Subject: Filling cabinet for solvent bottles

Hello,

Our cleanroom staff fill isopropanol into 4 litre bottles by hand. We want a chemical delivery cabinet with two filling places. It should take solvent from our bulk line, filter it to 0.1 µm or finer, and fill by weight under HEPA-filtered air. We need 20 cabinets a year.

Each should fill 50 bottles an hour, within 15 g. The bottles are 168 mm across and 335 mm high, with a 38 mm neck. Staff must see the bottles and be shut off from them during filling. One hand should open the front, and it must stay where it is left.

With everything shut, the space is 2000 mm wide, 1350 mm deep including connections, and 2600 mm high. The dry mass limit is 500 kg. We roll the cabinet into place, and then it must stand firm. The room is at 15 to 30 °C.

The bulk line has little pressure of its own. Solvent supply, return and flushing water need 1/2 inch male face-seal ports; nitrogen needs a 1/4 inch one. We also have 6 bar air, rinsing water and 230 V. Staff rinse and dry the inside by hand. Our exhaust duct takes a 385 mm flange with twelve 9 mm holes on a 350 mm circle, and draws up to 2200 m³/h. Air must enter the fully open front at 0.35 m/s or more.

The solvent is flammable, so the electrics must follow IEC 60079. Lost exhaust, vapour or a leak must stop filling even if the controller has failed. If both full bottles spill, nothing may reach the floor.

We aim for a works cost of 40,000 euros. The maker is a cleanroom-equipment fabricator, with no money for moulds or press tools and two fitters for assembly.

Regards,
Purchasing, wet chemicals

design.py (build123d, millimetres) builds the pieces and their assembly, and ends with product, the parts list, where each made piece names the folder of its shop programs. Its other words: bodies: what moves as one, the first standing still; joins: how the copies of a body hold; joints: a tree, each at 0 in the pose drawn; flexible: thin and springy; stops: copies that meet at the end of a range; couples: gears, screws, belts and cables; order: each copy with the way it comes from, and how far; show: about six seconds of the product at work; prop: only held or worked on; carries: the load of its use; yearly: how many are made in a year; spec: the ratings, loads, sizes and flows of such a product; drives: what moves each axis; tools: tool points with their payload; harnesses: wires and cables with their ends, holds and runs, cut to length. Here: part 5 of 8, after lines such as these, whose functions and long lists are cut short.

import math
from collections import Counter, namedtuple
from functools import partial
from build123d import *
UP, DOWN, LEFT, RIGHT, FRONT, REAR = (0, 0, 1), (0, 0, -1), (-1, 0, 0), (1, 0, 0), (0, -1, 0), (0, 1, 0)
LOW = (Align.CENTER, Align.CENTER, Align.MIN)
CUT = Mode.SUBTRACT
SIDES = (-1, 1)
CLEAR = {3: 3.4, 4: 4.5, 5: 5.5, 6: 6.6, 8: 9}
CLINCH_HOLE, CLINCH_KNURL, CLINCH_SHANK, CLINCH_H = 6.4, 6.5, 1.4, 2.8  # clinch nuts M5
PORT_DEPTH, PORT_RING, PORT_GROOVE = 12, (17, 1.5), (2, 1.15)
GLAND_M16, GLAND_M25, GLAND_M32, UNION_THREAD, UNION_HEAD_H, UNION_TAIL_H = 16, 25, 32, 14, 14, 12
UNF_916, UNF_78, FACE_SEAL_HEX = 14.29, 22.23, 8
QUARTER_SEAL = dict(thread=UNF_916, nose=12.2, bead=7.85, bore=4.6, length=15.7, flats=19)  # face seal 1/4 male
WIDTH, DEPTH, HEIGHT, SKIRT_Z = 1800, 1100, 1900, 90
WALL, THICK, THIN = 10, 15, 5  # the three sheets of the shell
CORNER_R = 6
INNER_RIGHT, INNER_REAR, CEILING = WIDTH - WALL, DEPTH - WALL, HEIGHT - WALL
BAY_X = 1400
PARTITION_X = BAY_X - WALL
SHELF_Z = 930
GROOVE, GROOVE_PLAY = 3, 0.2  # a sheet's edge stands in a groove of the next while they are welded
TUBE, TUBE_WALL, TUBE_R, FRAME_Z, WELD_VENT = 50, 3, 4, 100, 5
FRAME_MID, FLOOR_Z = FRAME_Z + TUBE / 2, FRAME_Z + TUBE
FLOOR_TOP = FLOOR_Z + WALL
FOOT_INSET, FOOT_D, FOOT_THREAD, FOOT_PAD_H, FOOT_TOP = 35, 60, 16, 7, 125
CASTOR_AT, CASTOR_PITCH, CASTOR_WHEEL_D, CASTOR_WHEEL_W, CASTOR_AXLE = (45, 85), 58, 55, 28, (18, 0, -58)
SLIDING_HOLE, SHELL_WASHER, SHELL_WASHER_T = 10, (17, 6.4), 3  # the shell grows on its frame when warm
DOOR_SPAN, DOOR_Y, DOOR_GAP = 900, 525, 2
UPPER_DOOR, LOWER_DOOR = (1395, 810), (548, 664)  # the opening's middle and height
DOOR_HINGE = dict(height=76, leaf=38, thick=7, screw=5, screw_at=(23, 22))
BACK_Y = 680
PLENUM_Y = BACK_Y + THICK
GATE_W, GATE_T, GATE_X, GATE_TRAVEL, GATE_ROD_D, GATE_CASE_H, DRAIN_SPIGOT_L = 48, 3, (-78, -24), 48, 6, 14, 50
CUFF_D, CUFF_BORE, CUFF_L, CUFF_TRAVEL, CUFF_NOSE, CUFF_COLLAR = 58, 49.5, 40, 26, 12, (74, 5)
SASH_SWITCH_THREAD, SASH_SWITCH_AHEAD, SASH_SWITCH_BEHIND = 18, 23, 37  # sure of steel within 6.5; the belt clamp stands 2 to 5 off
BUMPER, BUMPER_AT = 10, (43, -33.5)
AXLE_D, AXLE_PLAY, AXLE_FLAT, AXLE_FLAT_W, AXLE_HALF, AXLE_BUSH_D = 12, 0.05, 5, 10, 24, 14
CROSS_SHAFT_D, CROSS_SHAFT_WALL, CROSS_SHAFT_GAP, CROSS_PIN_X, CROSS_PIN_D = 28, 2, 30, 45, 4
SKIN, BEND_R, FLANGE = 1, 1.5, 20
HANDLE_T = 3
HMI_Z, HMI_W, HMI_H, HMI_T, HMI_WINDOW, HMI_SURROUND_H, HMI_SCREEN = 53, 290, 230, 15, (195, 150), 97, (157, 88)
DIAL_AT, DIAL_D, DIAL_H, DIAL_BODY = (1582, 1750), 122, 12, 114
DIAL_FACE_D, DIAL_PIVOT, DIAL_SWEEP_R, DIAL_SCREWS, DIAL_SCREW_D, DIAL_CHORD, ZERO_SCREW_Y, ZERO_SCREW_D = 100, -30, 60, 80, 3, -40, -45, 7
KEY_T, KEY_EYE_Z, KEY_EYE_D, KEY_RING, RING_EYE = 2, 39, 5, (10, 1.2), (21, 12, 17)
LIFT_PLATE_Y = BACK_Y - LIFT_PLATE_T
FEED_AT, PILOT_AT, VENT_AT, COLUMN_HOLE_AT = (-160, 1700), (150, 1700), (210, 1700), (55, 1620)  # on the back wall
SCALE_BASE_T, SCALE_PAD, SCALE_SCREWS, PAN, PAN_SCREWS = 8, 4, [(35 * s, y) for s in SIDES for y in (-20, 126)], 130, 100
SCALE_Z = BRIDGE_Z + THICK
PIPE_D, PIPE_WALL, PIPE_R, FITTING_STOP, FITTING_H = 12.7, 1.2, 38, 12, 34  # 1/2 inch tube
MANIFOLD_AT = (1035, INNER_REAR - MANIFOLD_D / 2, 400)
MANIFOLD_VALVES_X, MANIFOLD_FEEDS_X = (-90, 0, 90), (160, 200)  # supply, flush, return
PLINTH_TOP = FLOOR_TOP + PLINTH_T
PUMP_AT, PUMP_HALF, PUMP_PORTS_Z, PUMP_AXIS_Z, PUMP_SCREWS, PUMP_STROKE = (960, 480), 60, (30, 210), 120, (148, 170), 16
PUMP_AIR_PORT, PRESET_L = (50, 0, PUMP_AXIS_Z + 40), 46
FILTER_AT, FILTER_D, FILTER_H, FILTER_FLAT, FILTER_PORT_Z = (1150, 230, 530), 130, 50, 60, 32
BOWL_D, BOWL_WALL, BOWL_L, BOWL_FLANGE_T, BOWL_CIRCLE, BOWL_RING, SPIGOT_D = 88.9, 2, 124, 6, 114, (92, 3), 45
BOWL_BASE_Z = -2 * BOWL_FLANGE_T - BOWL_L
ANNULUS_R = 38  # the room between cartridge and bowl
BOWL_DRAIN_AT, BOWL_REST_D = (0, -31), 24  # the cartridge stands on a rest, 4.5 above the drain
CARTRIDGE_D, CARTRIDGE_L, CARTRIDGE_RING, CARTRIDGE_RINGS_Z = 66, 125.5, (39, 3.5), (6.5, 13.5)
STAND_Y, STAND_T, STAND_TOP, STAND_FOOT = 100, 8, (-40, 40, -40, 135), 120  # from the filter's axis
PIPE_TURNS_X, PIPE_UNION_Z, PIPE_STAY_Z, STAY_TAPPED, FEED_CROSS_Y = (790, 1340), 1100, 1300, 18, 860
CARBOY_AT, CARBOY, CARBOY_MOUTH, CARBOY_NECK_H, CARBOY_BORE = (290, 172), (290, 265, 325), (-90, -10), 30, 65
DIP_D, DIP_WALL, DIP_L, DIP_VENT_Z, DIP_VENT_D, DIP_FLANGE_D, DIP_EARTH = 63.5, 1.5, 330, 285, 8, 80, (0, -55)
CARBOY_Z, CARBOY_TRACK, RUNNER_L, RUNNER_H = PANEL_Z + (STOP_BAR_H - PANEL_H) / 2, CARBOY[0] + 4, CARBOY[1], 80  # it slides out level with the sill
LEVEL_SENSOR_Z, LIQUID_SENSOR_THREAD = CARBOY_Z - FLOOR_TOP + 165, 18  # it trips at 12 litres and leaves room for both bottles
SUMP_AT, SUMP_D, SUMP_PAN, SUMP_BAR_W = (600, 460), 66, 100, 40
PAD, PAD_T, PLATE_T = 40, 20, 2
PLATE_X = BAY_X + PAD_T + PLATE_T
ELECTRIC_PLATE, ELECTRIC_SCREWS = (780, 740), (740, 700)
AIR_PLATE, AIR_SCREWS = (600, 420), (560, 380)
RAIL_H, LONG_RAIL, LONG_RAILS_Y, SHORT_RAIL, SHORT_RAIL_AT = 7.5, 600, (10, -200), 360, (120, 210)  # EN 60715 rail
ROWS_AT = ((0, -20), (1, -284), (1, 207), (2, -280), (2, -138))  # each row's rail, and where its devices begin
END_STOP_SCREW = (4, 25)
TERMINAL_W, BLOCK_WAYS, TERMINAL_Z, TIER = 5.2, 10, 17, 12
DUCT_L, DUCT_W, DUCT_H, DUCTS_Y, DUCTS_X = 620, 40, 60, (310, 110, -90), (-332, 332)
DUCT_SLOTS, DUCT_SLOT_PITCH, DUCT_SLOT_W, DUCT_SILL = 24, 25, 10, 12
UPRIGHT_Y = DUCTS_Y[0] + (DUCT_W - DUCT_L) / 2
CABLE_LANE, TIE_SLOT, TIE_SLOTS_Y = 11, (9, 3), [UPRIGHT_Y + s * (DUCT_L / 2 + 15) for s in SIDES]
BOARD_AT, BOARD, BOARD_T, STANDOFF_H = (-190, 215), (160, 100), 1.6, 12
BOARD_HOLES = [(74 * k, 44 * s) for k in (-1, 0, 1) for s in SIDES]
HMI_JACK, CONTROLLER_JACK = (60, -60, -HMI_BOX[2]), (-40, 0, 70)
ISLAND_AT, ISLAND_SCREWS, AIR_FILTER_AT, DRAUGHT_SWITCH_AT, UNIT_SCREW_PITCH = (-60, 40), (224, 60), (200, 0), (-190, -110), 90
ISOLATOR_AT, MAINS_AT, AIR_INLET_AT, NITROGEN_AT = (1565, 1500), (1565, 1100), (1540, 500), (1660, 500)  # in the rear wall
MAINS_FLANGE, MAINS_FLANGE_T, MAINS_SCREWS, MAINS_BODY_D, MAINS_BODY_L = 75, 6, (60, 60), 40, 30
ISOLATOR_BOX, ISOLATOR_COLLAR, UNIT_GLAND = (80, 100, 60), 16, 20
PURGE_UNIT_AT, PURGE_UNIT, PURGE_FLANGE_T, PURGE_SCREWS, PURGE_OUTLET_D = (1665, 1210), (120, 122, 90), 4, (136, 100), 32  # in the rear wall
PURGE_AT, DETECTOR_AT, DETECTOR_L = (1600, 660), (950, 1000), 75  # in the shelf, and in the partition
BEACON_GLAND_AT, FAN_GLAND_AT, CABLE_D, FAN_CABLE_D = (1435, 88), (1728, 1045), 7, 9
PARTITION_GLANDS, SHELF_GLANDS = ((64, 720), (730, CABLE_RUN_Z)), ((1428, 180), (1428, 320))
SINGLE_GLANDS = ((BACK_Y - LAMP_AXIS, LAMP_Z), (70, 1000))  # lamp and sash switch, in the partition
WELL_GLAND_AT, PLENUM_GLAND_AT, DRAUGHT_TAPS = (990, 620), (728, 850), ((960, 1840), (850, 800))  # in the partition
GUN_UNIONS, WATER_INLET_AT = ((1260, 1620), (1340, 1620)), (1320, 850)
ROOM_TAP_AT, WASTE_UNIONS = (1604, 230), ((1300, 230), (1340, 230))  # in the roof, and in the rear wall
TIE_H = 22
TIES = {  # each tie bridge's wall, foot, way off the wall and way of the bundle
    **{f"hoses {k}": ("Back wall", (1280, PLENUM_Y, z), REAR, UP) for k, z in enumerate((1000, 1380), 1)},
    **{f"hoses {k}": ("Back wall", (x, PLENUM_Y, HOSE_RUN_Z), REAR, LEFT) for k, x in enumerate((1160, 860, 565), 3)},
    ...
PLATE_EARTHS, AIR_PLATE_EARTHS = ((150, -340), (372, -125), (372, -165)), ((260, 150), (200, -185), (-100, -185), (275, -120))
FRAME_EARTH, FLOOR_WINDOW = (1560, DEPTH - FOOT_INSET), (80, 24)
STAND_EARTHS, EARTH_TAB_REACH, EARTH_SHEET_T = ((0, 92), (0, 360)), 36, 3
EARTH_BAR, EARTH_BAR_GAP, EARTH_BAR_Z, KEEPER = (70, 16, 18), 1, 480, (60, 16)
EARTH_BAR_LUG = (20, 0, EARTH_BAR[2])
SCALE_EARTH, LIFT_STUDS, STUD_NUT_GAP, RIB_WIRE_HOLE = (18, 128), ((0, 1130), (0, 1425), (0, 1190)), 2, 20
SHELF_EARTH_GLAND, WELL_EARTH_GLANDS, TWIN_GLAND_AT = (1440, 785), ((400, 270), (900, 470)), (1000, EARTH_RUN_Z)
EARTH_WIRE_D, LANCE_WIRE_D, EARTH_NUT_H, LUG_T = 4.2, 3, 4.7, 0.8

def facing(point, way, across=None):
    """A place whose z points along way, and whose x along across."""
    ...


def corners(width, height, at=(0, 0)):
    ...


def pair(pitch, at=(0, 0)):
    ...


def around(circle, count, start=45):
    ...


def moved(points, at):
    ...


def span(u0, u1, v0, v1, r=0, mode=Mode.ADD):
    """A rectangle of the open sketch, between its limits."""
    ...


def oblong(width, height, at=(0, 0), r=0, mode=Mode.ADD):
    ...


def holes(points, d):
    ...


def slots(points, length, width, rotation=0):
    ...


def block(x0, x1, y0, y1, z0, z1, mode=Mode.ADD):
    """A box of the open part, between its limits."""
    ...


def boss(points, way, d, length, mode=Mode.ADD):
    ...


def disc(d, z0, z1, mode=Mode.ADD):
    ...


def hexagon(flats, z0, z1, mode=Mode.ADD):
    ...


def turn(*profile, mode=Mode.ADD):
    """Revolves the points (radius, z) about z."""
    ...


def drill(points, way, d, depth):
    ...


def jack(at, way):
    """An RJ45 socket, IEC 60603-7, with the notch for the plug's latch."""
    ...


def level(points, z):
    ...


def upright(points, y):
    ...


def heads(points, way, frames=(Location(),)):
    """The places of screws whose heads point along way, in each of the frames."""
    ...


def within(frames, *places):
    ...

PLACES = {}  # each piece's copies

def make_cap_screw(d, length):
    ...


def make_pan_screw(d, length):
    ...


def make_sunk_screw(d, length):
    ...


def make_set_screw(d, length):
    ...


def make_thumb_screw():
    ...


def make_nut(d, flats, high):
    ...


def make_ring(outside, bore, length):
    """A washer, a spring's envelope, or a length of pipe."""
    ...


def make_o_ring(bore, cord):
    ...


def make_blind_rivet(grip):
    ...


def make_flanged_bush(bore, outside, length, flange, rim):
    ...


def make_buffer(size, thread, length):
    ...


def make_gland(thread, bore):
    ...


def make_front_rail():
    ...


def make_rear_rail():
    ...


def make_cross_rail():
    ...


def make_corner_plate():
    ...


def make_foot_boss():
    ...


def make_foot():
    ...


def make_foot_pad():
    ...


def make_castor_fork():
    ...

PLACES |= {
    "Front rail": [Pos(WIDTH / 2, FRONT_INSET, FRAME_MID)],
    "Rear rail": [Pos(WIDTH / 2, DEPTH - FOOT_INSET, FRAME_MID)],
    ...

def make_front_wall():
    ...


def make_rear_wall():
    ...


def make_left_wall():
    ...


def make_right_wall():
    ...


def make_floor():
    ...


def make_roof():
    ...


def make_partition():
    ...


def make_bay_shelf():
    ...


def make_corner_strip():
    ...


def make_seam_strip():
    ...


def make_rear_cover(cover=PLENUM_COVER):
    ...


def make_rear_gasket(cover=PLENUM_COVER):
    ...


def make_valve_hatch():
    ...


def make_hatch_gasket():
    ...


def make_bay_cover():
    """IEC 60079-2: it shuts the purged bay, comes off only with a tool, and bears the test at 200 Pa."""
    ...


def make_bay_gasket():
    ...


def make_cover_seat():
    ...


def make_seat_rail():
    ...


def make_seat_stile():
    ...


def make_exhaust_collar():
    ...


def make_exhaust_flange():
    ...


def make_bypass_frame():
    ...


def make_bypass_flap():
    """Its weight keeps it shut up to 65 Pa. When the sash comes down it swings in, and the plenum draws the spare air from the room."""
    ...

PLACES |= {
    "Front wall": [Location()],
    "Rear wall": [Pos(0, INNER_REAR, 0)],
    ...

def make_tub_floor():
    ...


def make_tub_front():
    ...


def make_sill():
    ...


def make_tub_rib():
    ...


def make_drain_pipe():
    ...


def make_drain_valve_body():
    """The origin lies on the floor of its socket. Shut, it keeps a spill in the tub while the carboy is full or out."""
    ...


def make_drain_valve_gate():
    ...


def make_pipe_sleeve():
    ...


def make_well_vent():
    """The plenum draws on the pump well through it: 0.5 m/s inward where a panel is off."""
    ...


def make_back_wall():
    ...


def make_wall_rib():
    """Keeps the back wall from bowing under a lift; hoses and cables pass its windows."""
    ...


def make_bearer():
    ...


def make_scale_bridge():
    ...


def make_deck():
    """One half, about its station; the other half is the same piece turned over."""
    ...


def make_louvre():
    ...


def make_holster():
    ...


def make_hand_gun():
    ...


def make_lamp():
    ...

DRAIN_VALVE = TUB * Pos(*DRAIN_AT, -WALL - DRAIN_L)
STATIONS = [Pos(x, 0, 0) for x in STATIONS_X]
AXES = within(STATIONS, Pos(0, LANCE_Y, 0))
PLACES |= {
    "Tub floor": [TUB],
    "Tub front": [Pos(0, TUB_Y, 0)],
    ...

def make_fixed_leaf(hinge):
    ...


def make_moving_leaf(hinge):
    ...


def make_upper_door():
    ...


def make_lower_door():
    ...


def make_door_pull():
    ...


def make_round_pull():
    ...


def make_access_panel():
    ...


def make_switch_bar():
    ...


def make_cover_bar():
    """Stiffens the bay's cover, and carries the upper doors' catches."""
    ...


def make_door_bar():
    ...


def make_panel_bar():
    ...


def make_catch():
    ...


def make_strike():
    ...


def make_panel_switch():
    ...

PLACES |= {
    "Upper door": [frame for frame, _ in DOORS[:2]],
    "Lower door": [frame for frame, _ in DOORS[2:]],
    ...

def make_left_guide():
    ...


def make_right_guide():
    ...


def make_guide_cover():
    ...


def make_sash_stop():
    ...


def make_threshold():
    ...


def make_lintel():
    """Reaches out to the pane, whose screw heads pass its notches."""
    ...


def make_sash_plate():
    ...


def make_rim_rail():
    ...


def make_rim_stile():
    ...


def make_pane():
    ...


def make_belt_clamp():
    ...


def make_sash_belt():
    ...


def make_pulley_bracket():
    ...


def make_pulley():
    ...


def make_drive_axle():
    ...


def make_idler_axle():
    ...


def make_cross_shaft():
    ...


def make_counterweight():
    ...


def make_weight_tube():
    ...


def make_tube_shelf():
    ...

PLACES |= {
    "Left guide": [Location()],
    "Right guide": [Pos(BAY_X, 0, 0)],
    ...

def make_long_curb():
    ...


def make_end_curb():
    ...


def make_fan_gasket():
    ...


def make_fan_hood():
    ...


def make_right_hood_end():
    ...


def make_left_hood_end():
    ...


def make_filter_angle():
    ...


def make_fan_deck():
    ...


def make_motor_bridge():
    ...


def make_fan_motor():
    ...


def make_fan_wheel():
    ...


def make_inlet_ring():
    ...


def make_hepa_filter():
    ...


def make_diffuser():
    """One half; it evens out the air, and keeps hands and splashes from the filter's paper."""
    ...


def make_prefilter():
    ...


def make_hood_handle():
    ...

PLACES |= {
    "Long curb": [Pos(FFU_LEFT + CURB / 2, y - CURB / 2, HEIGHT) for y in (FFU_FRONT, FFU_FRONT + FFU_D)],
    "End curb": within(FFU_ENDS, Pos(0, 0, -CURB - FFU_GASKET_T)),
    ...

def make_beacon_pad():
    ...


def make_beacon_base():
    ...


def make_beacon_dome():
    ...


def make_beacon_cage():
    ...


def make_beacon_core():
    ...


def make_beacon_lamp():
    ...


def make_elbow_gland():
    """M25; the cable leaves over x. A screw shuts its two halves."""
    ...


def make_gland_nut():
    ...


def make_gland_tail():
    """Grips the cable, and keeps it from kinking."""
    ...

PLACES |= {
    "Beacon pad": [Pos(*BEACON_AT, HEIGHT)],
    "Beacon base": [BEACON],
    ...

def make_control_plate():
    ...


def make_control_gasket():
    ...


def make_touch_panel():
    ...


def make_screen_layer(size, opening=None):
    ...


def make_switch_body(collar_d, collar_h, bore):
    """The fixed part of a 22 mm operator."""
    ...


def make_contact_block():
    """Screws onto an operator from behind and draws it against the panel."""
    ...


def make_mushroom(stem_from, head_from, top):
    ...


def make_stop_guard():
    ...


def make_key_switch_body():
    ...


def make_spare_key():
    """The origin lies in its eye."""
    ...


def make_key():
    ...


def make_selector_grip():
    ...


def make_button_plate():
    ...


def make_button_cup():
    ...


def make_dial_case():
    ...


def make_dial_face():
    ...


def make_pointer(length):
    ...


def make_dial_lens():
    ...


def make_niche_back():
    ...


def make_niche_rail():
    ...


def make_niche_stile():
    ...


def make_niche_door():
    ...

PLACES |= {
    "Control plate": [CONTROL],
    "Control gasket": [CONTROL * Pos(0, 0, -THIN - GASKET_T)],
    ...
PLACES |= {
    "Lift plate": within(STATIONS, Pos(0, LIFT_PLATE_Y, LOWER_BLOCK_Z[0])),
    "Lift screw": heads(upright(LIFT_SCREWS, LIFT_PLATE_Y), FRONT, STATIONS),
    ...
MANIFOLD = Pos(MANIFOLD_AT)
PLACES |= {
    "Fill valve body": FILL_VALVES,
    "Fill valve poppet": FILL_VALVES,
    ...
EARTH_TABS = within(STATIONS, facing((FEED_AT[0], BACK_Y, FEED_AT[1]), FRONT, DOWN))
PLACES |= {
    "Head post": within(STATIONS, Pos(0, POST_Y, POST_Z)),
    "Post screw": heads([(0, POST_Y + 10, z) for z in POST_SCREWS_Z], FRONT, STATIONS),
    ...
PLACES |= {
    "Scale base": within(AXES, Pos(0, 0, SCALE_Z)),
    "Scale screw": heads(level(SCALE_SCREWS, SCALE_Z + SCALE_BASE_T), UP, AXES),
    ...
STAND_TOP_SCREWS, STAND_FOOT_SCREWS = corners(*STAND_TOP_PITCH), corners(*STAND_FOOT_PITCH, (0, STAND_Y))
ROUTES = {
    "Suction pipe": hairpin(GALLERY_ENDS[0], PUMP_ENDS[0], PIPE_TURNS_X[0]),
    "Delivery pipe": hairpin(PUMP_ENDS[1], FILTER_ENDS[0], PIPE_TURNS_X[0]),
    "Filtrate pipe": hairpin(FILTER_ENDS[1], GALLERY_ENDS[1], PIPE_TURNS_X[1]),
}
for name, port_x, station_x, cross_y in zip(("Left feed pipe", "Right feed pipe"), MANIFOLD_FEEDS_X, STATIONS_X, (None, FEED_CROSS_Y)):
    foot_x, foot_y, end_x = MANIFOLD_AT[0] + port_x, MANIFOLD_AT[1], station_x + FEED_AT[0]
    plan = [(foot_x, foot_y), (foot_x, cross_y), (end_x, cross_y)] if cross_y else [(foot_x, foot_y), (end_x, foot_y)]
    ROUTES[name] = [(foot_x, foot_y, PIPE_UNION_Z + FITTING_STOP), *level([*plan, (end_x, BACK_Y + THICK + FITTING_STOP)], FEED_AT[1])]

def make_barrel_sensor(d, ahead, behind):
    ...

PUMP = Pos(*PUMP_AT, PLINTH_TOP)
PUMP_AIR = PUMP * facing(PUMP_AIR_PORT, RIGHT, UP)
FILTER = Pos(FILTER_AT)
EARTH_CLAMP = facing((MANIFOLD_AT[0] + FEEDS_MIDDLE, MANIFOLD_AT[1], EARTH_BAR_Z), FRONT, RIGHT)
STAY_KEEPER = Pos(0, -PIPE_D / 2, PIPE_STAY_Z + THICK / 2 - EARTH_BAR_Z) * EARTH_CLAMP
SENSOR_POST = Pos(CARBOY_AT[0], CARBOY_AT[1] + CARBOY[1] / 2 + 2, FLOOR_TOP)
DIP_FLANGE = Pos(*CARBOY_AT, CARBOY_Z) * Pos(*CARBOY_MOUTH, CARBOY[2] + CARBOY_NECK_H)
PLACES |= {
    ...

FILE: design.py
    "Pump body": [PUMP],
    "Pump shuttle": [PUMP * Pos(0, 0, PUMP_AXIS_Z)],
    "Pump regulator": [PUMP_AIR],
    "Trickle valve": [PUMP_AIR * Pos(0, 0, PRESET_L)],
    "Pump screw": heads(level(corners(*PUMP_SCREWS), 10), UP, [PUMP]),
    "Filter head": [FILTER],
    "Bowl ring": [FILTER * Pos(0, 0, 1.2)],
    "Filter bowl": [FILTER],
    "Bleed valve": within([FILTER], Pos(0, -ANNULUS_R, FILTER_H), facing((*BOWL_DRAIN_AT, BOWL_BASE_Z), DOWN, RIGHT)),
    "Bowl screw": heads(level(around(BOWL_CIRCLE, 4), -BOWL_FLANGE_T), DOWN, [FILTER]),
    "Cartridge": [FILTER],
    "Cartridge ring": [FILTER * Pos(0, 0, z) for z in CARTRIDGE_RINGS_Z],
    "Filter stand": [Pos(FILTER_AT[0], FILTER_AT[1] + STAND_Y, PLINTH_TOP + STAND_T)],
    "Stand foot": [Pos(*FILTER_AT[:2], PLINTH_TOP)],
    "Stand top": [FILTER * Pos(0, 0, FILTER_H)],
    "Filter screw": heads(level(STAND_TOP_SCREWS, FILTER_H + STAND_T), UP, [FILTER]),
    "Stand screw": heads(level(moved(STAND_FOOT_SCREWS, FILTER_AT), PLINTH_TOP + STAND_T), UP),
    **{name: [Pos(route[0])] for name, route in ROUTES.items()},
    "Pipe stay": [Pos(*MANIFOLD_AT[:2], PIPE_STAY_Z)],
    "Stay keeper": [STAY_KEEPER],
    "Keeper screw": [STAY_KEEPER * Pos(0, 0, EARTH_SHEET_T)],
    "Riser pipe": [MANIFOLD * Pos(x, 0, FITTING_STOP) for x in MANIFOLD_FEEDS_X],
    "Pipe union": [Pos(MANIFOLD_AT[0] + x, MANIFOLD_AT[1], PIPE_UNION_Z) for x in MANIFOLD_FEEDS_X],
    "Earth bar": [EARTH_CLAMP],
    "Tapped earth bar": [EARTH_CLAMP * Rot(0, 180, 0)],
    "Earth bar screw": [EARTH_CLAMP * Pos(0, 0, EARTH_BAR[2])],
    "Carboy runner": [Pos(*CARBOY_AT, FLOOR_TOP) * Rot(0, 0, a) * facing((-CARBOY_TRACK / 2 - WALL, -RUNNER_L / 2, 0), RIGHT, REAR) for a in (0, 180)],
    "Carboy shelf": [Pos(*CARBOY_AT, CARBOY_Z) * Pos(-CARBOY_TRACK / 2 - GROOVE, -RUNNER_L / 2, -THICK)],
    "Carboy": [Pos(*CARBOY_AT, CARBOY_Z)],
    "Dip flange": [DIP_FLANGE],
    "Dip tube": [DIP_FLANGE * Pos(0, 0, EARTH_SHEET_T - DIP_L)],
    "Drain cuff": [DRAIN_VALVE * Pos(0, 0, -GATE_CASE_H - CUFF_TRAVEL - CUFF_L)],
    "Sensor post": [SENSOR_POST],
    "Sump pan": [Pos(*SUMP_AT, FLOOR_Z)],
    "Sump bar": [Pos(*SUMP_AT, FLOOR_TOP)],
    "Liquid sensor": [SENSOR_POST * facing((0, 20, LEVEL_SENSOR_Z), REAR), Pos(*SUMP_AT, FLOOR_TOP + WALL)],
}
PLACES["Port ring"] = within(PLACES["Tube fitting"] + PLACES["Liquid port"], Pos(0, 0, PORT_GROOVE[1] / 2))


# ---------------------------------------------------------------- Service bay; z points out of the mounting plates

RAILS = [SHORT_RAIL_AT] + [(0, y) for y in LONG_RAILS_Y]
RAIL_SCREWS = [spot for at, length in zip(RAILS, (SHORT_RAIL, LONG_RAIL, LONG_RAIL)) for spot in pair(length - 20, at)]
DUCT_SCREWS = [spot for y in DUCTS_Y for spot in pair(DUCT_L - 100, (0, y))] + [(x, UPRIGHT_Y + s * (DUCT_L - 100) / 2) for x in DUCTS_X for s in SIDES]
# Each row's devices from the left: name, count, width, height, depth, and the terminals of a side: ways, pitch, tiers
TERMINAL_BLOCK = (BLOCK_WAYS * TERMINAL_W, 47.7, 42, BLOCK_WAYS, TERMINAL_W, 1)
END_STOP = ("End stop", 1, 8, 45, 30, 0, 0, 0)
CONTACTOR = ("Contactor", 1, 45, 58, 73, 5, 8.6, 1)
RAIL_ROWS = (
    (
        ("Distributor", 1, *TERMINAL_BLOCK),
        ("Safety relay", 1, 22.5, 100, 115, 4, 5, 2),
        CONTACTOR,
        ("Power supply", 1, 40, 110, 113, 3, 6.35, 1),
        ("Circuit breaker", 2, 35.6, 85, 68, 2, 17.8, 1),
        ("Earth leakage breaker", 1, 35.6, 85, 68, 2, 17.8, 1),
    ),
    (
        ("Distributor", 2, *TERMINAL_BLOCK),
        END_STOP,
        ("Controller", 1, 110, 100, CONTROLLER_JACK[2], 16, 5, 1),
        ("Signal module", 1, 70, 100, 70, 13, 5, 1),
        ("Weighing module", 1, 70, 100, 70, 10, 5, 1),
    ),
    (CONTACTOR,),
    (  # IEC 60079-14: the intrinsically safe terminals stand over 50 from all others
        ("Cell barrier", 2, 12.5, 100, 110, 2, 5, 3),
        ("Switch barrier", 3, 12.5, 100, 110, 2, 5, 2),
        ("Trip barrier", 2, 12.5, 100, 110, 2, 5, 3),
    ),
    (  # an end stop parts 24 V from 230 V
        ("Terminal block", 5, *TERMINAL_BLOCK),
        END_STOP,
        ("Terminal block", 1, *TERMINAL_BLOCK),
        ("Earth terminal", 4, TERMINAL_W, 47.7, 42, 1, TERMINAL_W, 1),
        ("Speed controller", 1, 52.5, 85, 60, 4, 5, 1),
    ),
)
RAIL_DEVICES = {name: size for row in RAIL_ROWS for name, _, *size in row}
INPUTS, BEACON_NETS = ("ENABLE", "DRAUGHT", "VAPOUR", "FAN STOPPED"), ("ALARM", "READY", "FILLING")
BOARD_TERMINALS = {  # the middle of each terminal block on the interface board, and its nets from the left
    "J1": (-60, ("+24V", "0V")),
    "J2": (-30, ("24V DISPLAY", "24V LAMP", "24V SENSE", *INPUTS)),
    "J3": (27, (*[f"{net} IN" for net in INPUTS], *[f"{net} OUT" for net in BEACON_NETS])),
    "J4": (58, BEACON_NETS),
}


def make_plate_pad():
    with BuildPart() as pad:
        with BuildSketch():
            Rectangle(PAD, PAD)
            holes([(0, 0)], 6)
        extrude(amount=PAD_T)
    return pad.part


def make_electric_plate():
    with BuildPart() as plate:
        with BuildSketch():
            oblong(*ELECTRIC_PLATE, r=CORNER_R)
            holes(corners(*ELECTRIC_SCREWS), CLEAR[6])
            holes(RAIL_SCREWS + DUCT_SCREWS, 4)
            holes(moved(BOARD_HOLES, BOARD_AT), 3)
            holes(PLATE_EARTHS, CLINCH_HOLE)
            slots([(x + (k - 1.5) * CABLE_LANE, y) for x in DUCTS_X for y in TIE_SLOTS_Y for k in range(4)], *TIE_SLOT, 90)
        extrude(amount=-PLATE_T)
    return plate.part


def make_air_plate():
    with BuildPart() as plate:
        with BuildSketch():
            oblong(*AIR_PLATE, r=CORNER_R)
            holes(corners(*AIR_SCREWS), CLEAR[6])
            holes(AIR_UNIT_SCREWS, 4)
            holes(AIR_PLATE_EARTHS, CLINCH_HOLE)
        extrude(amount=-PLATE_T)
    return plate.part


def make_rail(length):
    with BuildPart() as rail:
        with BuildSketch(Plane.YZ):
            span(-13.5, 13.5, 0, RAIL_H)
            span(-17.5, 17.5, RAIL_H - 1, RAIL_H)
            span(-12.5, 12.5, 1, RAIL_H, mode=CUT)
        extrude(amount=length / 2, both=True)
        drill(level(pair(length - 20), 0), UP, CLEAR[4], 1)
    return rail.part


def mouths(name, side):
    """A rail device's terminals on its upper (1) or lower (-1) side, tier by tier from the left."""
    _, height, _, ways, pitch, tiers = RAIL_DEVICES[name]
    return [((way - (ways - 1) / 2) * pitch, side * height / 2, TERMINAL_Z + TIER * tier) for tier in range(tiers) for way in range(ways)]


def make_rail_device(name):
    """The origin lies on the rail's face."""
    width, height, depth, ways, pitch, _ = RAIL_DEVICES[name]
    with BuildPart() as device:
        with BuildSketch(Plane.YZ):
            span(-height / 2, height / 2, -5.5, 0.7 * depth)
            span(-0.3 * height, 0.3 * height, 0, depth)
            span(-16, 16, -5.5, 0, mode=CUT)
            span(-17.6, 17.6, -1.1, 0, mode=CUT)
        extrude(amount=width / 2, both=True)
        if ways:
            with Locations(*mouths(name, 1), *mouths(name, -1)):
                Box(min(0.65 * pitch, 8), 16, 6, mode=CUT)
    return device.part


def make_controller():
    with BuildPart() as controller:
        add(make_rail_device("Controller"))
        jack(CONTROLLER_JACK, DOWN)
    return controller.part


def make_end_stop():
    """Its screw bears on the rail's floor, and draws its hooks up against the rail's lips."""
    with BuildPart() as stop:
        add(make_rail_device("End stop"))
        Hole(END_STOP_SCREW[0] / 2)
    return stop.part


def make_mains_inlet():
    """IEC 60309-2, 16 A, two poles and earth; the earth pin and the key point down."""
    earth, *poles = around(17.5, 3, -90)
    mouth = MAINS_FLANGE_T + 37
    with BuildPart() as inlet:
        with BuildSketch():
            oblong(MAINS_FLANGE, MAINS_FLANGE, r=CORNER_R)
            holes(corners(*MAINS_SCREWS), CLEAR[4])
        extrude(amount=MAINS_FLANGE_T)
        disc(MAINS_BODY_D, -MAINS_BODY_L, 0)
        disc(47.5, 0, mouth)
        boss([(0, -23.5, 0)], UP, 6, mouth)
        disc(43.5, MAINS_FLANGE_T, mouth, CUT)
        boss(level(poles, 0), UP, 5, mouth - 1)
        boss(level([earth], 0), UP, 7, mouth - 1)
    return inlet.part


def make_purge_nozzle():
    """Feeds clean air into the electrics' bay."""
    with BuildPart() as nozzle:
        disc(UNION_THREAD, -WALL - UNION_TAIL_H, 0)
        hexagon(17, 0, 8)
        turn((0, 8), (7, 8), (5, 28), (0, 28))  # porous bronze
        disc(5, -WALL - UNION_TAIL_H, 25, CUT)
    return nozzle.part


ISOLATOR_GLANDS = [(20 * s, -ISOLATOR_BOX[1] / 2 - UNIT_GLAND, -ISOLATOR_COLLAR - ISOLATOR_BOX[2] / 2) for s in SIDES]  # out, in
PURGE_GLANDS = [(-40, s * (PURGE_UNIT[1] / 2 + UNIT_GLAND), PURGE_UNIT[2] / 2) for s in SIDES]  # out, in


def make_isolator_contacts():
    """Their closed case screws onto the operator from behind; the supply's live terminals lie in it."""
    width, height, depth = ISOLATOR_BOX
    with BuildPart() as contacts:
        with BuildSketch(Plane.XY.offset(-ISOLATOR_COLLAR)):
            oblong(width, height, r=CORNER_R)
        extrude(amount=-depth)
        disc(40, -ISOLATOR_COLLAR, 0)
        disc(22, -15, 0, CUT)
        boss(ISOLATOR_GLANDS, REAR, UNIT_GLAND, UNIT_GLAND)
    return contacts.part


def make_purge_controller():
    """IEC 60079-2. Its outlet valve reaches through the wall, and holds 60 Pa in the bay."""
    width, height, depth = PURGE_UNIT
    with BuildPart() as controller:
        with BuildSketch():
            oblong(PURGE_SCREWS[0] + 14, height, r=CORNER_R)
            holes(corners(*PURGE_SCREWS), CLEAR[5])
        extrude(amount=PURGE_FLANGE_T)
        with BuildSketch():
            oblong(width, height, r=CORNER_R)
        extrude(amount=depth)
        boss(PURGE_GLANDS[:1], REAR, UNIT_GLAND, height + 2 * UNIT_GLAND)
        disc(PURGE_OUTLET_D, -WALL - 6, 0)
        disc(PURGE_OUTLET_D - 6, -WALL - 6, 0, CUT)
    return controller.part


def make_vapour_detector():
    with BuildPart() as detector:
        disc(GLAND_M25, -WALL - 2, 0)
        disc(22, -WALL - 25, 0)  # the flame arrester stands in the exhaust
        hexagon(41, 0, 12)
        disc(40, 12, DETECTOR_L - 17)
        disc(19, 12, DETECTOR_L)
    return detector.part


def make_duct():
    with BuildPart() as duct:
        with BuildSketch(Plane.YZ):
            span(-DUCT_W / 2, DUCT_W / 2, 0, DUCT_H)
            span(1.5 - DUCT_W / 2, DUCT_W / 2 - 1.5, 1, DUCT_H, mode=CUT)
        extrude(amount=DUCT_L / 2, both=True)
        with Locations((0, 0, DUCT_SILL)):
            with GridLocations(DUCT_SLOT_PITCH, 1, DUCT_SLOTS, 1):
                Box(DUCT_SLOT_W, DUCT_W, DUCT_H, align=LOW, mode=CUT)
        drill(level(pair(DUCT_L - 100), 0), UP, CLEAR[4], 1)
    return duct.part


def make_upright_duct():
    """Its fingers are broken out where the level ducts join."""
    with BuildPart() as duct:
        add(make_duct())
        with Locations(*[(y - UPRIGHT_Y, 0, DUCT_SILL) for y in DUCTS_Y]):
            Box(DUCT_W + DUCT_SLOT_W / 2, DUCT_W, DUCT_H, align=LOW, mode=CUT)
    return duct.part


def make_duct_lid():
    with BuildPart() as lid:
        with BuildSketch(Plane.YZ):
            span(-1 - DUCT_W / 2, DUCT_W / 2 + 1, DUCT_H - 5, DUCT_H + 1.5)
            span(-DUCT_W / 2, DUCT_W / 2, 0, DUCT_H, mode=CUT)
        extrude(amount=DUCT_L / 2, both=True)
    return lid.part


def make_interface_board():
    with BuildPart() as board:
        with BuildSketch():
            oblong(*BOARD, r=3)
            holes(BOARD_HOLES, 3.2)
        extrude(amount=BOARD_T)
    return board.part


def make_standoff():
    with BuildPart() as standoff:
        hexagon(5.5, 0, STANDOFF_H)
        disc(3, -6, 0)
        disc(3, STANDOFF_H - 7, STANDOFF_H, CUT)
    return standoff.part


ISLAND_PITCH, ISLAND_INLET, ISLAND_OUTLET = 19, (-110, 0, 20), (110, 0, 20)
ISLAND_STATIONS = (("raise 1", "lower 1"), ("raise 2", "lower 2"), ("fill 1",), ("fill 2",), ("supply",), ("flush",), ("return",), ("pump",), ("trickle",))
ISLAND_PORTS = {name: (ISLAND_PITCH * (k - 0.5), 53, z) for k, names in enumerate(ISLAND_STATIONS, -3) for name, z in zip(names, (27, 12))}
ISLAND_MOUTHS = ISLAND_PORTS | {f"release {k}": (-4.5 * ISLAND_PITCH, 53, z) for k, z in enumerate((27, 12), 1)}  # straight from the dump valve


def make_tie_bridge():
    """Hoses lie on it, along x, under a cable tie."""
    with BuildPart() as bridge:
        with BuildSketch(Plane.XZ):
            span(-25, 25, 0, TIE_H)
            span(-10, 10, -10, TIE_H - 5, 4, CUT)
        extrude(amount=THICK / 2, both=True)
    return bridge.part


def make_valve_island():
    with BuildPart() as island:
        with BuildSketch():
            oblong(ISLAND_SCREWS[0] + 16, 90, r=3)
            holes(corners(*ISLAND_SCREWS), CLEAR[4])
        extrude(amount=3)
        block(-102, 102, -45, 45, 3, 36)
        with Locations((0, 0, 36)):
            with GridLocations(ISLAND_PITCH, 1, len(ISLAND_STATIONS) + 1, 1):
                Box(18, 84, 28, align=LOW)  # a dump valve, two 5/3 valves and seven 3/2 valves
        boss([(ISLAND_PORTS[f"lower {k}"][0], -30, 64) for k in (1, 2)], UP, 16, 30)  # regulators: a head goes down on 1 bar
        boss(ISLAND_MOUTHS.values(), FRONT, 12, 8)
        boss([ISLAND_INLET], RIGHT, 15, 8)
        boss([ISLAND_OUTLET], LEFT, 12, 8)  # ahead of the dump valve
    return island.part


def unit_foot():
    with BuildSketch() as outline:
        oblong(UNIT_SCREW_PITCH + 16, 30, r=3)
        holes(pair(UNIT_SCREW_PITCH), CLEAR[4])
    extrude(outline.sketch, 3)


def make_air_filter():
    with BuildPart() as unit:
        unit_foot()
        block(-25, 25, -20, 20, 3, 56)
        boss([(0, -20, 31)], FRONT, 42, 105)
        boss([(-38, 0, 31)], RIGHT, 15, 76)
    return unit.part


def make_draught_switch():
    with BuildPart() as unit:
        unit_foot()
        disc(72, 3, 50)
        boss([(x, -25, 15) for x, _ in pair(20)], FRONT, 6, 25)
    return unit.part


AIR_UNIT_SCREWS = corners(*ISLAND_SCREWS, ISLAND_AT) + pair(UNIT_SCREW_PITCH, AIR_FILTER_AT) + pair(UNIT_SCREW_PITCH, DRAUGHT_SWITCH_AT)
ELECTRICS, PNEUMATICS = (facing((PLATE_X, DOOR_Y, z), RIGHT, REAR) for z, _ in (UPPER_DOOR, LOWER_DOOR))
PLATE_FIXINGS = [frame * Pos(*at) for frame, pitch in ((ELECTRICS, ELECTRIC_SCREWS), (PNEUMATICS, AIR_SCREWS)) for at in corners(*pitch)]
DUCTS = [ELECTRICS * Pos(0, y) for y in DUCTS_Y] + [ELECTRICS * Pos(x, UPRIGHT_Y) * Rot(0, 0, 90) for x in DUCTS_X]
MAINS_INLET = facing((MAINS_AT[0], DEPTH, MAINS_AT[1]), REAR, LEFT)
PURGE_CONTROLLER = facing(*upright([PURGE_UNIT_AT], INNER_REAR), FRONT, RIGHT)
RAIL_COPIES = [[] for _ in RAILS]  # each rail's copies from the left
for (rail, edge), row in zip(ROWS_AT, RAIL_ROWS):
    for name, count, width, *_ in (END_STOP, *row, END_STOP):
        for _ in range(count):
            PLACES.setdefault(name, []).append(ELECTRICS * Pos(edge + width / 2, RAILS[rail][1], RAIL_H))
            RAIL_COPIES[rail].append(f"{name}-{len(PLACES[name])}")
            edge += width

PLACES |= {
    "Plate pad": within(PLATE_FIXINGS, Pos(0, 0, -PLATE_T - PAD_T)),
    "Plate screw": PLATE_FIXINGS,
    "Electric plate": [ELECTRICS],
    "Long rail": [ELECTRICS * Pos(*at) for at in RAILS[1:]],
    "Short rail": [ELECTRICS * Pos(*SHORT_RAIL_AT)],
    "Duct": DUCTS[:3],
    "Upright duct": DUCTS[3:],
    "Duct lid": DUCTS,
    "Rail screw": heads(level(RAIL_SCREWS, 1), UP, [ELECTRICS]),
    "End stop screw": within(PLACES["End stop"], Pos(0, 0, 1 - RAIL_H + END_STOP_SCREW[1])),
    "Duct screw": heads(level(DUCT_SCREWS, 1), UP, [ELECTRICS]),
    "Standoff": heads(level(moved(BOARD_HOLES, BOARD_AT), 0), UP, [ELECTRICS]),
    "Interface board": [ELECTRICS * Pos(*BOARD_AT, STANDOFF_H)],
    "Board screw": heads(level(moved(BOARD_HOLES, BOARD_AT), STANDOFF_H + BOARD_T), UP, [ELECTRICS]),
    "Air plate": [PNEUMATICS],
    "Valve island": [PNEUMATICS * Pos(*ISLAND_AT)],
    "Air filter": [PNEUMATICS * Pos(*AIR_FILTER_AT)],
    "Draught switch": [PNEUMATICS * Pos(*DRAUGHT_SWITCH_AT)],
    "Air unit screw": heads(level(AIR_UNIT_SCREWS, 3), UP, [PNEUMATICS]),
    "Tie bridge": [facing(*place) for _, *place in TIES.values()],
    "Well gland": [facing((PARTITION_X, *WELL_GLAND_AT), LEFT)],
    "Plenum gland": [facing((PARTITION_X, *PLENUM_GLAND_AT), LEFT)],
    "Draught tap": heads([(BAY_X, *at) for at in DRAUGHT_TAPS], RIGHT),
    "Room tap": [Pos(*ROOM_TAP_AT, HEIGHT)],
    "Waste union": heads(upright(WASTE_UNIONS, DEPTH), REAR),
    "Gun union": heads(upright(GUN_UNIONS, BACK_Y), FRONT),
    "Water inlet": heads(upright([WATER_INLET_AT], DEPTH), REAR),
    "Air inlet": heads(upright([AIR_INLET_AT], DEPTH), REAR),
    "Nitrogen port": heads(upright([NITROGEN_AT], DEPTH), REAR),
    "Nitrogen cap": heads(upright([NITROGEN_AT], DEPTH + FACE_SEAL_HEX + QUARTER_SEAL["length"]), REAR),
    "Mains inlet": [MAINS_INLET],
    "Mains inlet screw": heads(level(corners(*MAINS_SCREWS), MAINS_FLANGE_T), UP, [MAINS_INLET]),
    "Purge nozzle": [Pos(*PURGE_AT, SHELF_Z + WALL)],
    "Purge controller": [PURGE_CONTROLLER],
    "Purge screw": heads(level(corners(*PURGE_SCREWS), PURGE_FLANGE_T), UP, [PURGE_CONTROLLER]),
    "Vapour detector": [facing((BAY_X, *DETECTOR_AT), RIGHT)],
    "Cable gland": [facing((*BEACON_GLAND_AT, CEILING), DOWN), *heads([(PARTITION_X, *at) for at in SINGLE_GLANDS], LEFT), Pos(*SHELF_GLANDS[1], SHELF_Z + WALL)],
    "Bay gland": heads([(PARTITION_X, y, z) for y, z in PARTITION_GLANDS], LEFT),
    "Shelf gland": [Pos(*SHELF_GLANDS[0], SHELF_Z + WALL)],
    "Twin gland": [facing((PARTITION_X, *TWIN_GLAND_AT), LEFT)],
    "Earth gland": heads([(*SHELF_EARTH_GLAND, SHELF_Z + WALL)], UP) + heads([(PARTITION_X, *at) for at in WELL_EARTH_GLANDS], LEFT),
}
EARTH_POINTS = {  # each earth screw's host and place; its wire leaves along x
    **{f"electrics {k}": ("Electric plate-1", ELECTRICS * Pos(*at)) for k, at in enumerate(PLATE_EARTHS, 1)},
    **{f"air plate {k}": ("Air plate-1", PNEUMATICS * facing((*at, 0), UP, way)) for k, (at, way) in enumerate(zip(AIR_PLATE_EARTHS, (REAR, FRONT, FRONT, RIGHT)), 1)},
    "frame": ("Rear rail-1", facing((*FRAME_EARTH, FLOOR_Z), UP, LEFT)),
    **{name: ("Filter stand-1", PLACES["Filter stand"][0] * facing(at, REAR, way)) for name, at, way in zip(("filter", "stand"), upright(STAND_EARTHS, TUBE / 2), (RIGHT, LEFT))},
    "risers": ("Earth bar-1", EARTH_CLAMP * Pos(EARTH_BAR_LUG)),
    **{f"scale {k}": (f"Scale base-{k}", axis * facing((*SCALE_EARTH, SCALE_Z + SCALE_BASE_T), UP, REAR)) for k, axis in enumerate(AXES, 1)},
}
PLACES["Earth screw"] = [place for _, place in EARTH_POINTS.values()]
PLACES["Wing screw"] = [DIP_FLANGE * Pos(*DIP_EARTH, EARTH_SHEET_T)]
EARTH_POINTS["dip tube"] = ("Dip flange-1", *PLACES["Wing screw"])
STUDS = {  # earth screws that reach through the back wall: the place, the face under the head, and the way of the wire behind
    "lift foot": (LIFT_STUDS[0], LIFT_PLATE_Y, DOWN),
    "lift top": (LIFT_STUDS[1], LIFT_PLATE_Y, LEFT),
    "lift feed": (LIFT_STUDS[2], LIFT_PLATE_Y, RIGHT),
    "tab rear": ((FEED_AT[0], FEED_AT[1] - EARTH_TAB_REACH), BACK_Y - EARTH_SHEET_T, DOWN),
}
PLACES["Earth stud"] = heads([(x, y, z) for (x, z), y, _ in STUDS.values()], FRONT, STATIONS)
PLACES["Stud nut"] = []
for k, (station, tab) in enumerate(zip(STATIONS, EARTH_TABS), 1):
    EARTH_POINTS[f"tab {k}"] = (f"Earth tab-{k}", tab * Pos(EARTH_TAB_REACH, 0, EARTH_SHEET_T))
    for name, ((x, z), _, way) in STUDS.items():
        seat = station * facing((x, PLENUM_Y + STUD_NUT_GAP + EARTH_NUT_H, z), REAR, way)
        EARTH_POINTS[f"{name} {k}"] = (f"Stud nut-{len(PLACES['Stud nut']) + 1}", seat)
        PLACES["Stud nut"] += within([seat], Pos(0, 0, -EARTH_NUT_H), Pos(0, 0, LUG_T))
PLACES["Clinch nut"] = heads(level(PLATE_EARTHS, -PLATE_T), DOWN, [ELECTRICS]) + heads(level(AIR_PLATE_EARTHS, -PLATE_T), DOWN, [PNEUMATICS])


def placed(name, piece):
    return [place * piece for place in PLACES[name]]


if __name__ == "__main__":
    assembly = Compound(children=[
        *placed("Front rail", make_front_rail()),  # Front rail
        *placed("Rear rail", make_rear_rail()),  # Rear rail
        *placed("Cross rail", make_cross_rail()),  # Cross rail
        *placed("Corner plate", make_corner_plate()),  # Corner plate
        *placed("Foot boss", make_foot_boss()),  # Foot boss
        *placed("Foot", make_foot()),  # Foot
        *placed("Foot pad", make_foot_pad()),  # Foot pad
        *placed("Foot nut", make_nut(FOOT_THREAD, 24, 14.8)),  # Foot nut
        *placed("Castor fork", make_castor_fork()),  # Castor fork
        *placed("Castor wheel", make_ring(CASTOR_WHEEL_D, 8.1, CASTOR_WHEEL_W)),  # Castor wheel
        *placed("Castor screw", make_cap_screw(6, 10)),  # Castor screw
        *placed("Shell washer", make_ring(*SHELL_WASHER, SHELL_WASHER_T)),  # Shell washer
        *placed("Shell screw", make_cap_screw(6, 20)),  # Shell screw
        *placed("Front wall", make_front_wall()),  # Front wall
        *placed("Rear wall", make_rear_wall()),  # Rear wall
        *placed("Left wall", make_left_wall()),  # Left wall
        *placed("Right wall", make_right_wall()),  # Right wall
        *placed("Floor", make_floor()),  # Floor
        *placed("Roof", make_roof()),  # Roof
        *placed("Partition", make_partition()),  # Partition
        *placed("Bay shelf", make_bay_shelf()),  # Bay shelf
        *placed("Corner strip", make_corner_strip()),  # Corner strip
        *placed("Seam strip", make_seam_strip()),  # Seam strip
        *placed("Rear gasket", make_rear_gasket()),  # Rear gasket
        *placed("Rear cover", make_rear_cover()),  # Rear cover
        *placed("Rear cover screw", make_pan_screw(5, 16)),  # Rear cover screw
        *placed("Hatch gasket", make_hatch_gasket()),  # Hatch gasket
        *placed("Valve hatch", make_valve_hatch()),  # Valve hatch
        *placed("Hatch screw", make_pan_screw(5, 16)),  # Hatch screw
        *placed("Cover seat", make_cover_seat()),  # Cover seat
        *placed("Seat rail", make_seat_rail()),  # Seat rail
        *placed("Seat stile", make_seat_stile()),  # Seat stile
        *placed("Bay gasket", make_bay_gasket()),  # Bay gasket
        *placed("Bay cover", make_bay_cover()),  # Bay cover
        *placed("Bay cover screw", make_pan_screw(5, 25)),  # Bay cover screw
        *placed("Bypass frame", make_bypass_frame()),  # Bypass frame
        *placed("Bypass flap", make_bypass_flap()),  # Bypass flap
        *placed("Bypass screw", make_pan_screw(4, 12)),  # Bypass screw
        *placed("Exhaust collar", make_exhaust_collar()),  # Exhaust collar
        *placed("Exhaust flange", make_exhaust_flange()),  # Exhaust flange
        *placed("Tub floor", make_tub_floor()),  # Tub floor
        *placed("Tub front", make_tub_front()),  # Tub front
        *placed("Sill", make_sill()),  # Sill
        *placed("Tub rib", make_tub_rib()),  # Tub rib
        *placed("Drain pipe", make_drain_pipe()),  # Drain pipe
        *placed("Drain valve body", make_drain_valve_body()),  # Drain valve body
        *placed("Drain valve gate", make_drain_valve_gate()),  # Drain valve gate
        *placed("Pipe sleeve", make_pipe_sleeve()),  # Pipe sleeve
        *placed("Well vent", make_well_vent()),  # Well vent
        *placed("Back wall", make_back_wall()),  # Back wall
        *placed("Wall rib", make_wall_rib()),  # Wall rib
        *placed("Bearer", make_bearer()),  # Bearer
        *placed("Scale bridge", make_scale_bridge()),  # Scale bridge
        *placed("Deck", make_deck()),  # Deck
        *placed("Louvre", make_louvre()),  # Louvre
        *placed("Louvre screw", make_thumb_screw()),  # Louvre screw
        *placed("Holster", make_holster()),  # Holster
        *placed("Hand gun", make_hand_gun()),  # Hand gun
        *placed("Lamp", make_lamp()),  # Lamp
        *placed("Lamp screw", make_pan_screw(5, 16)),  # Lamp screw
        *placed("Upper door", make_upper_door()),  # Upper door
        *placed("Lower door", make_lower_door()),  # Lower door
        *placed("Door pull", make_door_pull()),  # Door pull
        *placed("Wall leaf", make_fixed_leaf(DOOR_HINGE)),  # Wall leaf
        *placed("Door leaf", make_moving_leaf(DOOR_HINGE)),  # Door leaf
        *placed("Wall leaf screw", make_sunk_screw(5, 16)),  # Wall leaf screw
        *placed("Door leaf screw", make_sunk_screw(5, 16)),  # Door leaf screw
        *placed("Switch bar", make_switch_bar()),  # Switch bar
        *placed("Door bar", make_door_bar()),  # Door bar
        *placed("Cover bar", make_cover_bar()),  # Cover bar
        *placed("Access panel", make_access_panel()),  # Access panel
        *placed("Round pull", make_round_pull()),  # Round pull
        *placed("Panel bar", make_panel_bar()),  # Panel bar
        *placed("Catch", make_catch()),  # Catch
        *placed("Strike", make_strike()),  # Strike
        *placed("Panel switch", make_panel_switch()),  # Panel switch
        *placed("Catch screw", make_pan_screw(2.9, 9.5)),  # Catch screw
        *placed("Strike screw", make_pan_screw(2.9, 6.5)),  # Strike screw
        *placed("Left guide", make_left_guide()),  # Left guide
        *placed("Right guide", make_right_guide()),  # Right guide
        *placed("Guide cover", make_guide_cover()),  # Guide cover
        *placed("Guide screw", make_pan_screw(5, 60)),  # Guide screw
        *placed("Sash bumper", make_buffer(BUMPER, 4, 10)),  # Sash bumper
        *placed("Sash stop", make_sash_stop()),  # Sash stop
        *placed("Threshold", make_threshold()),  # Threshold
        *placed("Lintel", make_lintel()),  # Lintel
        *placed("Sash switch", make_barrel_sensor(SASH_SWITCH_THREAD, SASH_SWITCH_AHEAD, SASH_SWITCH_BEHIND)),  # Sash switch
        *placed("Sash plate", make_sash_plate()),  # Sash plate
        *placed("Rim rail", make_rim_rail()),  # Rim rail
        *placed("Rim stile", make_rim_stile()),  # Rim stile
        *placed("Pane", make_pane()),  # Pane
        *placed("Pane screw", make_pan_screw(4, 14)),  # Pane screw
        *placed("Belt clamp", make_belt_clamp()),  # Belt clamp
        *placed("Clamp screw", make_sunk_screw(5, 20)),  # Clamp screw
        *placed("Sash belt", make_sash_belt()),  # Sash belt
        *placed("Pulley bracket", make_pulley_bracket()),  # Pulley bracket
        *placed("Bracket screw", make_cap_screw(6, 16)),  # Bracket screw
        *placed("Axle bush", make_flanged_bush(AXLE_D, AXLE_BUSH_D, 12, 20, 1)),  # Axle bush
        *placed("Pulley", make_pulley()),  # Pulley
        *placed("Pulley set screw", make_set_screw(5, 16)),  # Pulley set screw
        *placed("Drive axle", make_drive_axle()),  # Drive axle
        *placed("Idler axle", make_idler_axle()),  # Idler axle
        *placed("Cross shaft", make_cross_shaft()),  # Cross shaft
        *placed("Cross pin", make_ring(CROSS_PIN_D, 2.4, CROSS_SHAFT_D)),  # Cross pin
        *placed("Counterweight", make_counterweight()),  # Counterweight
        *placed("Weight tube", make_weight_tube()),  # Weight tube
        *placed("Tube shelf", make_tube_shelf()),  # Tube shelf
        *placed("Long curb", make_long_curb()),  # Long curb
        *placed("End curb", make_end_curb()),  # End curb
        *placed("Fan gasket", make_fan_gasket()),  # Fan gasket
        *placed("Diffuser", make_diffuser()),  # Diffuser
        *placed("Diffuser screw", make_pan_screw(4, 16)),  # Diffuser screw
        *placed("HEPA filter", make_hepa_filter()),  # HEPA filter
        *placed("Fan hood", make_fan_hood()),  # Fan hood
        *placed("Left hood end", make_left_hood_end()),  # Left hood end
        *placed("Right hood end", make_right_hood_end()),  # Right hood end
        *placed("Hood gland", make_gland(GLAND_M16, FAN_CABLE_D)),  # Hood gland
        *placed("Hood gland nut", make_nut(GLAND_M16, 22, 5)),  # Hood gland nut
        *placed("Filter angle", make_filter_angle()),  # Filter angle
        *placed("Hood screw", make_pan_screw(5, 16)),  # Hood screw
        *placed("Fan deck", make_fan_deck()),  # Fan deck
        *placed("Motor bridge", make_motor_bridge()),  # Motor bridge
        *placed("Side rivet", make_blind_rivet(2 * SKIN)),  # Side rivet
        *placed("Bridge screw", make_pan_screw(5, 8)),  # Bridge screw
        *placed("Top rivet", make_blind_rivet(2 * SKIN)),  # Top rivet
        *placed("Fan motor", make_fan_motor()),  # Fan motor
        *placed("Fan wheel", make_fan_wheel()),  # Fan wheel
        *placed("Inlet ring", make_inlet_ring()),  # Inlet ring
        *placed("Prefilter", make_prefilter()),  # Prefilter
        *placed("Hood handle", make_hood_handle()),  # Hood handle
        *placed("Handle rivet", make_blind_rivet(SKIN + HANDLE_T)),  # Handle rivet
        *placed("Prefilter screw", make_pan_screw(3.5, 9.5)),  # Prefilter screw
        *placed("Beacon pad", make_beacon_pad()),  # Beacon pad
        *placed("Beacon base", make_beacon_base()),  # Beacon base
        *placed("Beacon dome", make_beacon_dome()),  # Beacon dome
        *placed("Beacon cage", make_beacon_cage()),  # Beacon cage
        *placed("Beacon core", make_beacon_core()),  # Beacon core
        *placed("Beacon green lamp", make_beacon_lamp()),  # Beacon green lamp
        *placed("Beacon amber lamp", make_beacon_lamp()),  # Beacon amber lamp
        *placed("Beacon red lamp", make_beacon_lamp()),  # Beacon red lamp
        *placed("Beacon screw", make_cap_screw(5, 40)),  # Beacon screw
        *placed("Elbow gland", make_elbow_gland()),  # Elbow gland
        *placed("Elbow gland screw", make_pan_screw(4, 3)),  # Elbow gland screw
        *placed("Elbow gland nut", make_gland_nut()),  # Elbow gland nut
        *placed("Elbow gland tail", make_gland_tail()),  # Elbow gland tail
        *placed("Control plate", make_control_plate()),  # Control plate
        *placed("Control gasket", make_control_gasket()),  # Control gasket
        *placed("Control plate screw", make_pan_screw(5, 16)),  # Control plate screw
        *placed("Touch panel", make_touch_panel()),  # Touch panel
        *placed("Touch panel mask", make_screen_layer(HMI_WINDOW)),  # Touch panel mask
        *placed("Touch panel surround", make_screen_layer((HMI_WINDOW[0], HMI_SURROUND_H), HMI_SCREEN)),  # Touch panel surround
        *placed("Touch panel screen", make_screen_layer(HMI_SCREEN)),  # Touch panel screen
        *placed("Touch panel plate", make_screen_layer((70, 33))),  # Touch panel plate
        *placed("Touch panel nut", make_nut(5, 8, 4.7)),  # Touch panel nut
        *placed("Stop guard", make_stop_guard()),  # Stop guard
        *placed("Stop button body", make_switch_body(42, 14, 18)),  # Stop button body
        *placed("Stop button head", make_mushroom(7, 20, 37)),  # Stop button head
        *placed("Key switch body", make_key_switch_body()),  # Key switch body
        *placed("Key", make_key()),  # Key
        *placed("Key ring", make_o_ring(*KEY_RING)),  # Key ring
        *placed("Spare key", make_spare_key()),  # Spare key
        *placed("Selector body", make_switch_body(38, 14, 18)),  # Selector body
        *placed("Selector grip", make_selector_grip()),  # Selector grip
        *placed("Isolator body", make_switch_body(64, 14, 18)),  # Isolator body
        *placed("Isolator grip", make_selector_grip()),  # Isolator grip
        *placed("Contact block", make_contact_block()),  # Contact block
        *placed("Isolator contacts", make_isolator_contacts()),  # Isolator contacts
        *placed("Button plate", make_button_plate()),  # Button plate
        *placed("Button cup", make_button_cup()),  # Button cup
        *placed("Button plate screw", make_pan_screw(4, 12)),  # Button plate screw
        *placed("Start button body", make_switch_body(29.5, 11, 18)),  # Start button body
        *placed("Start button head", make_mushroom(6, 20, 30)),  # Start button head
        *placed("Dial case", make_dial_case()),  # Dial case
        *placed("Dial face", make_dial_face()),  # Dial face
        *placed("Dial pointer", make_pointer(DIAL_SWEEP_R)),  # Dial pointer
        *placed("Dial lens", make_dial_lens()),  # Dial lens
        *placed("Dial ring", make_ring(DIAL_BODY + 16, DIAL_BODY, 8)),  # Dial ring
        *placed("Niche back", make_niche_back()),  # Niche back
        *placed("Niche rail", make_niche_rail()),  # Niche rail
        *placed("Niche stile", make_niche_stile()),  # Niche stile
        *placed("Niche door", make_niche_door()),  # Niche door
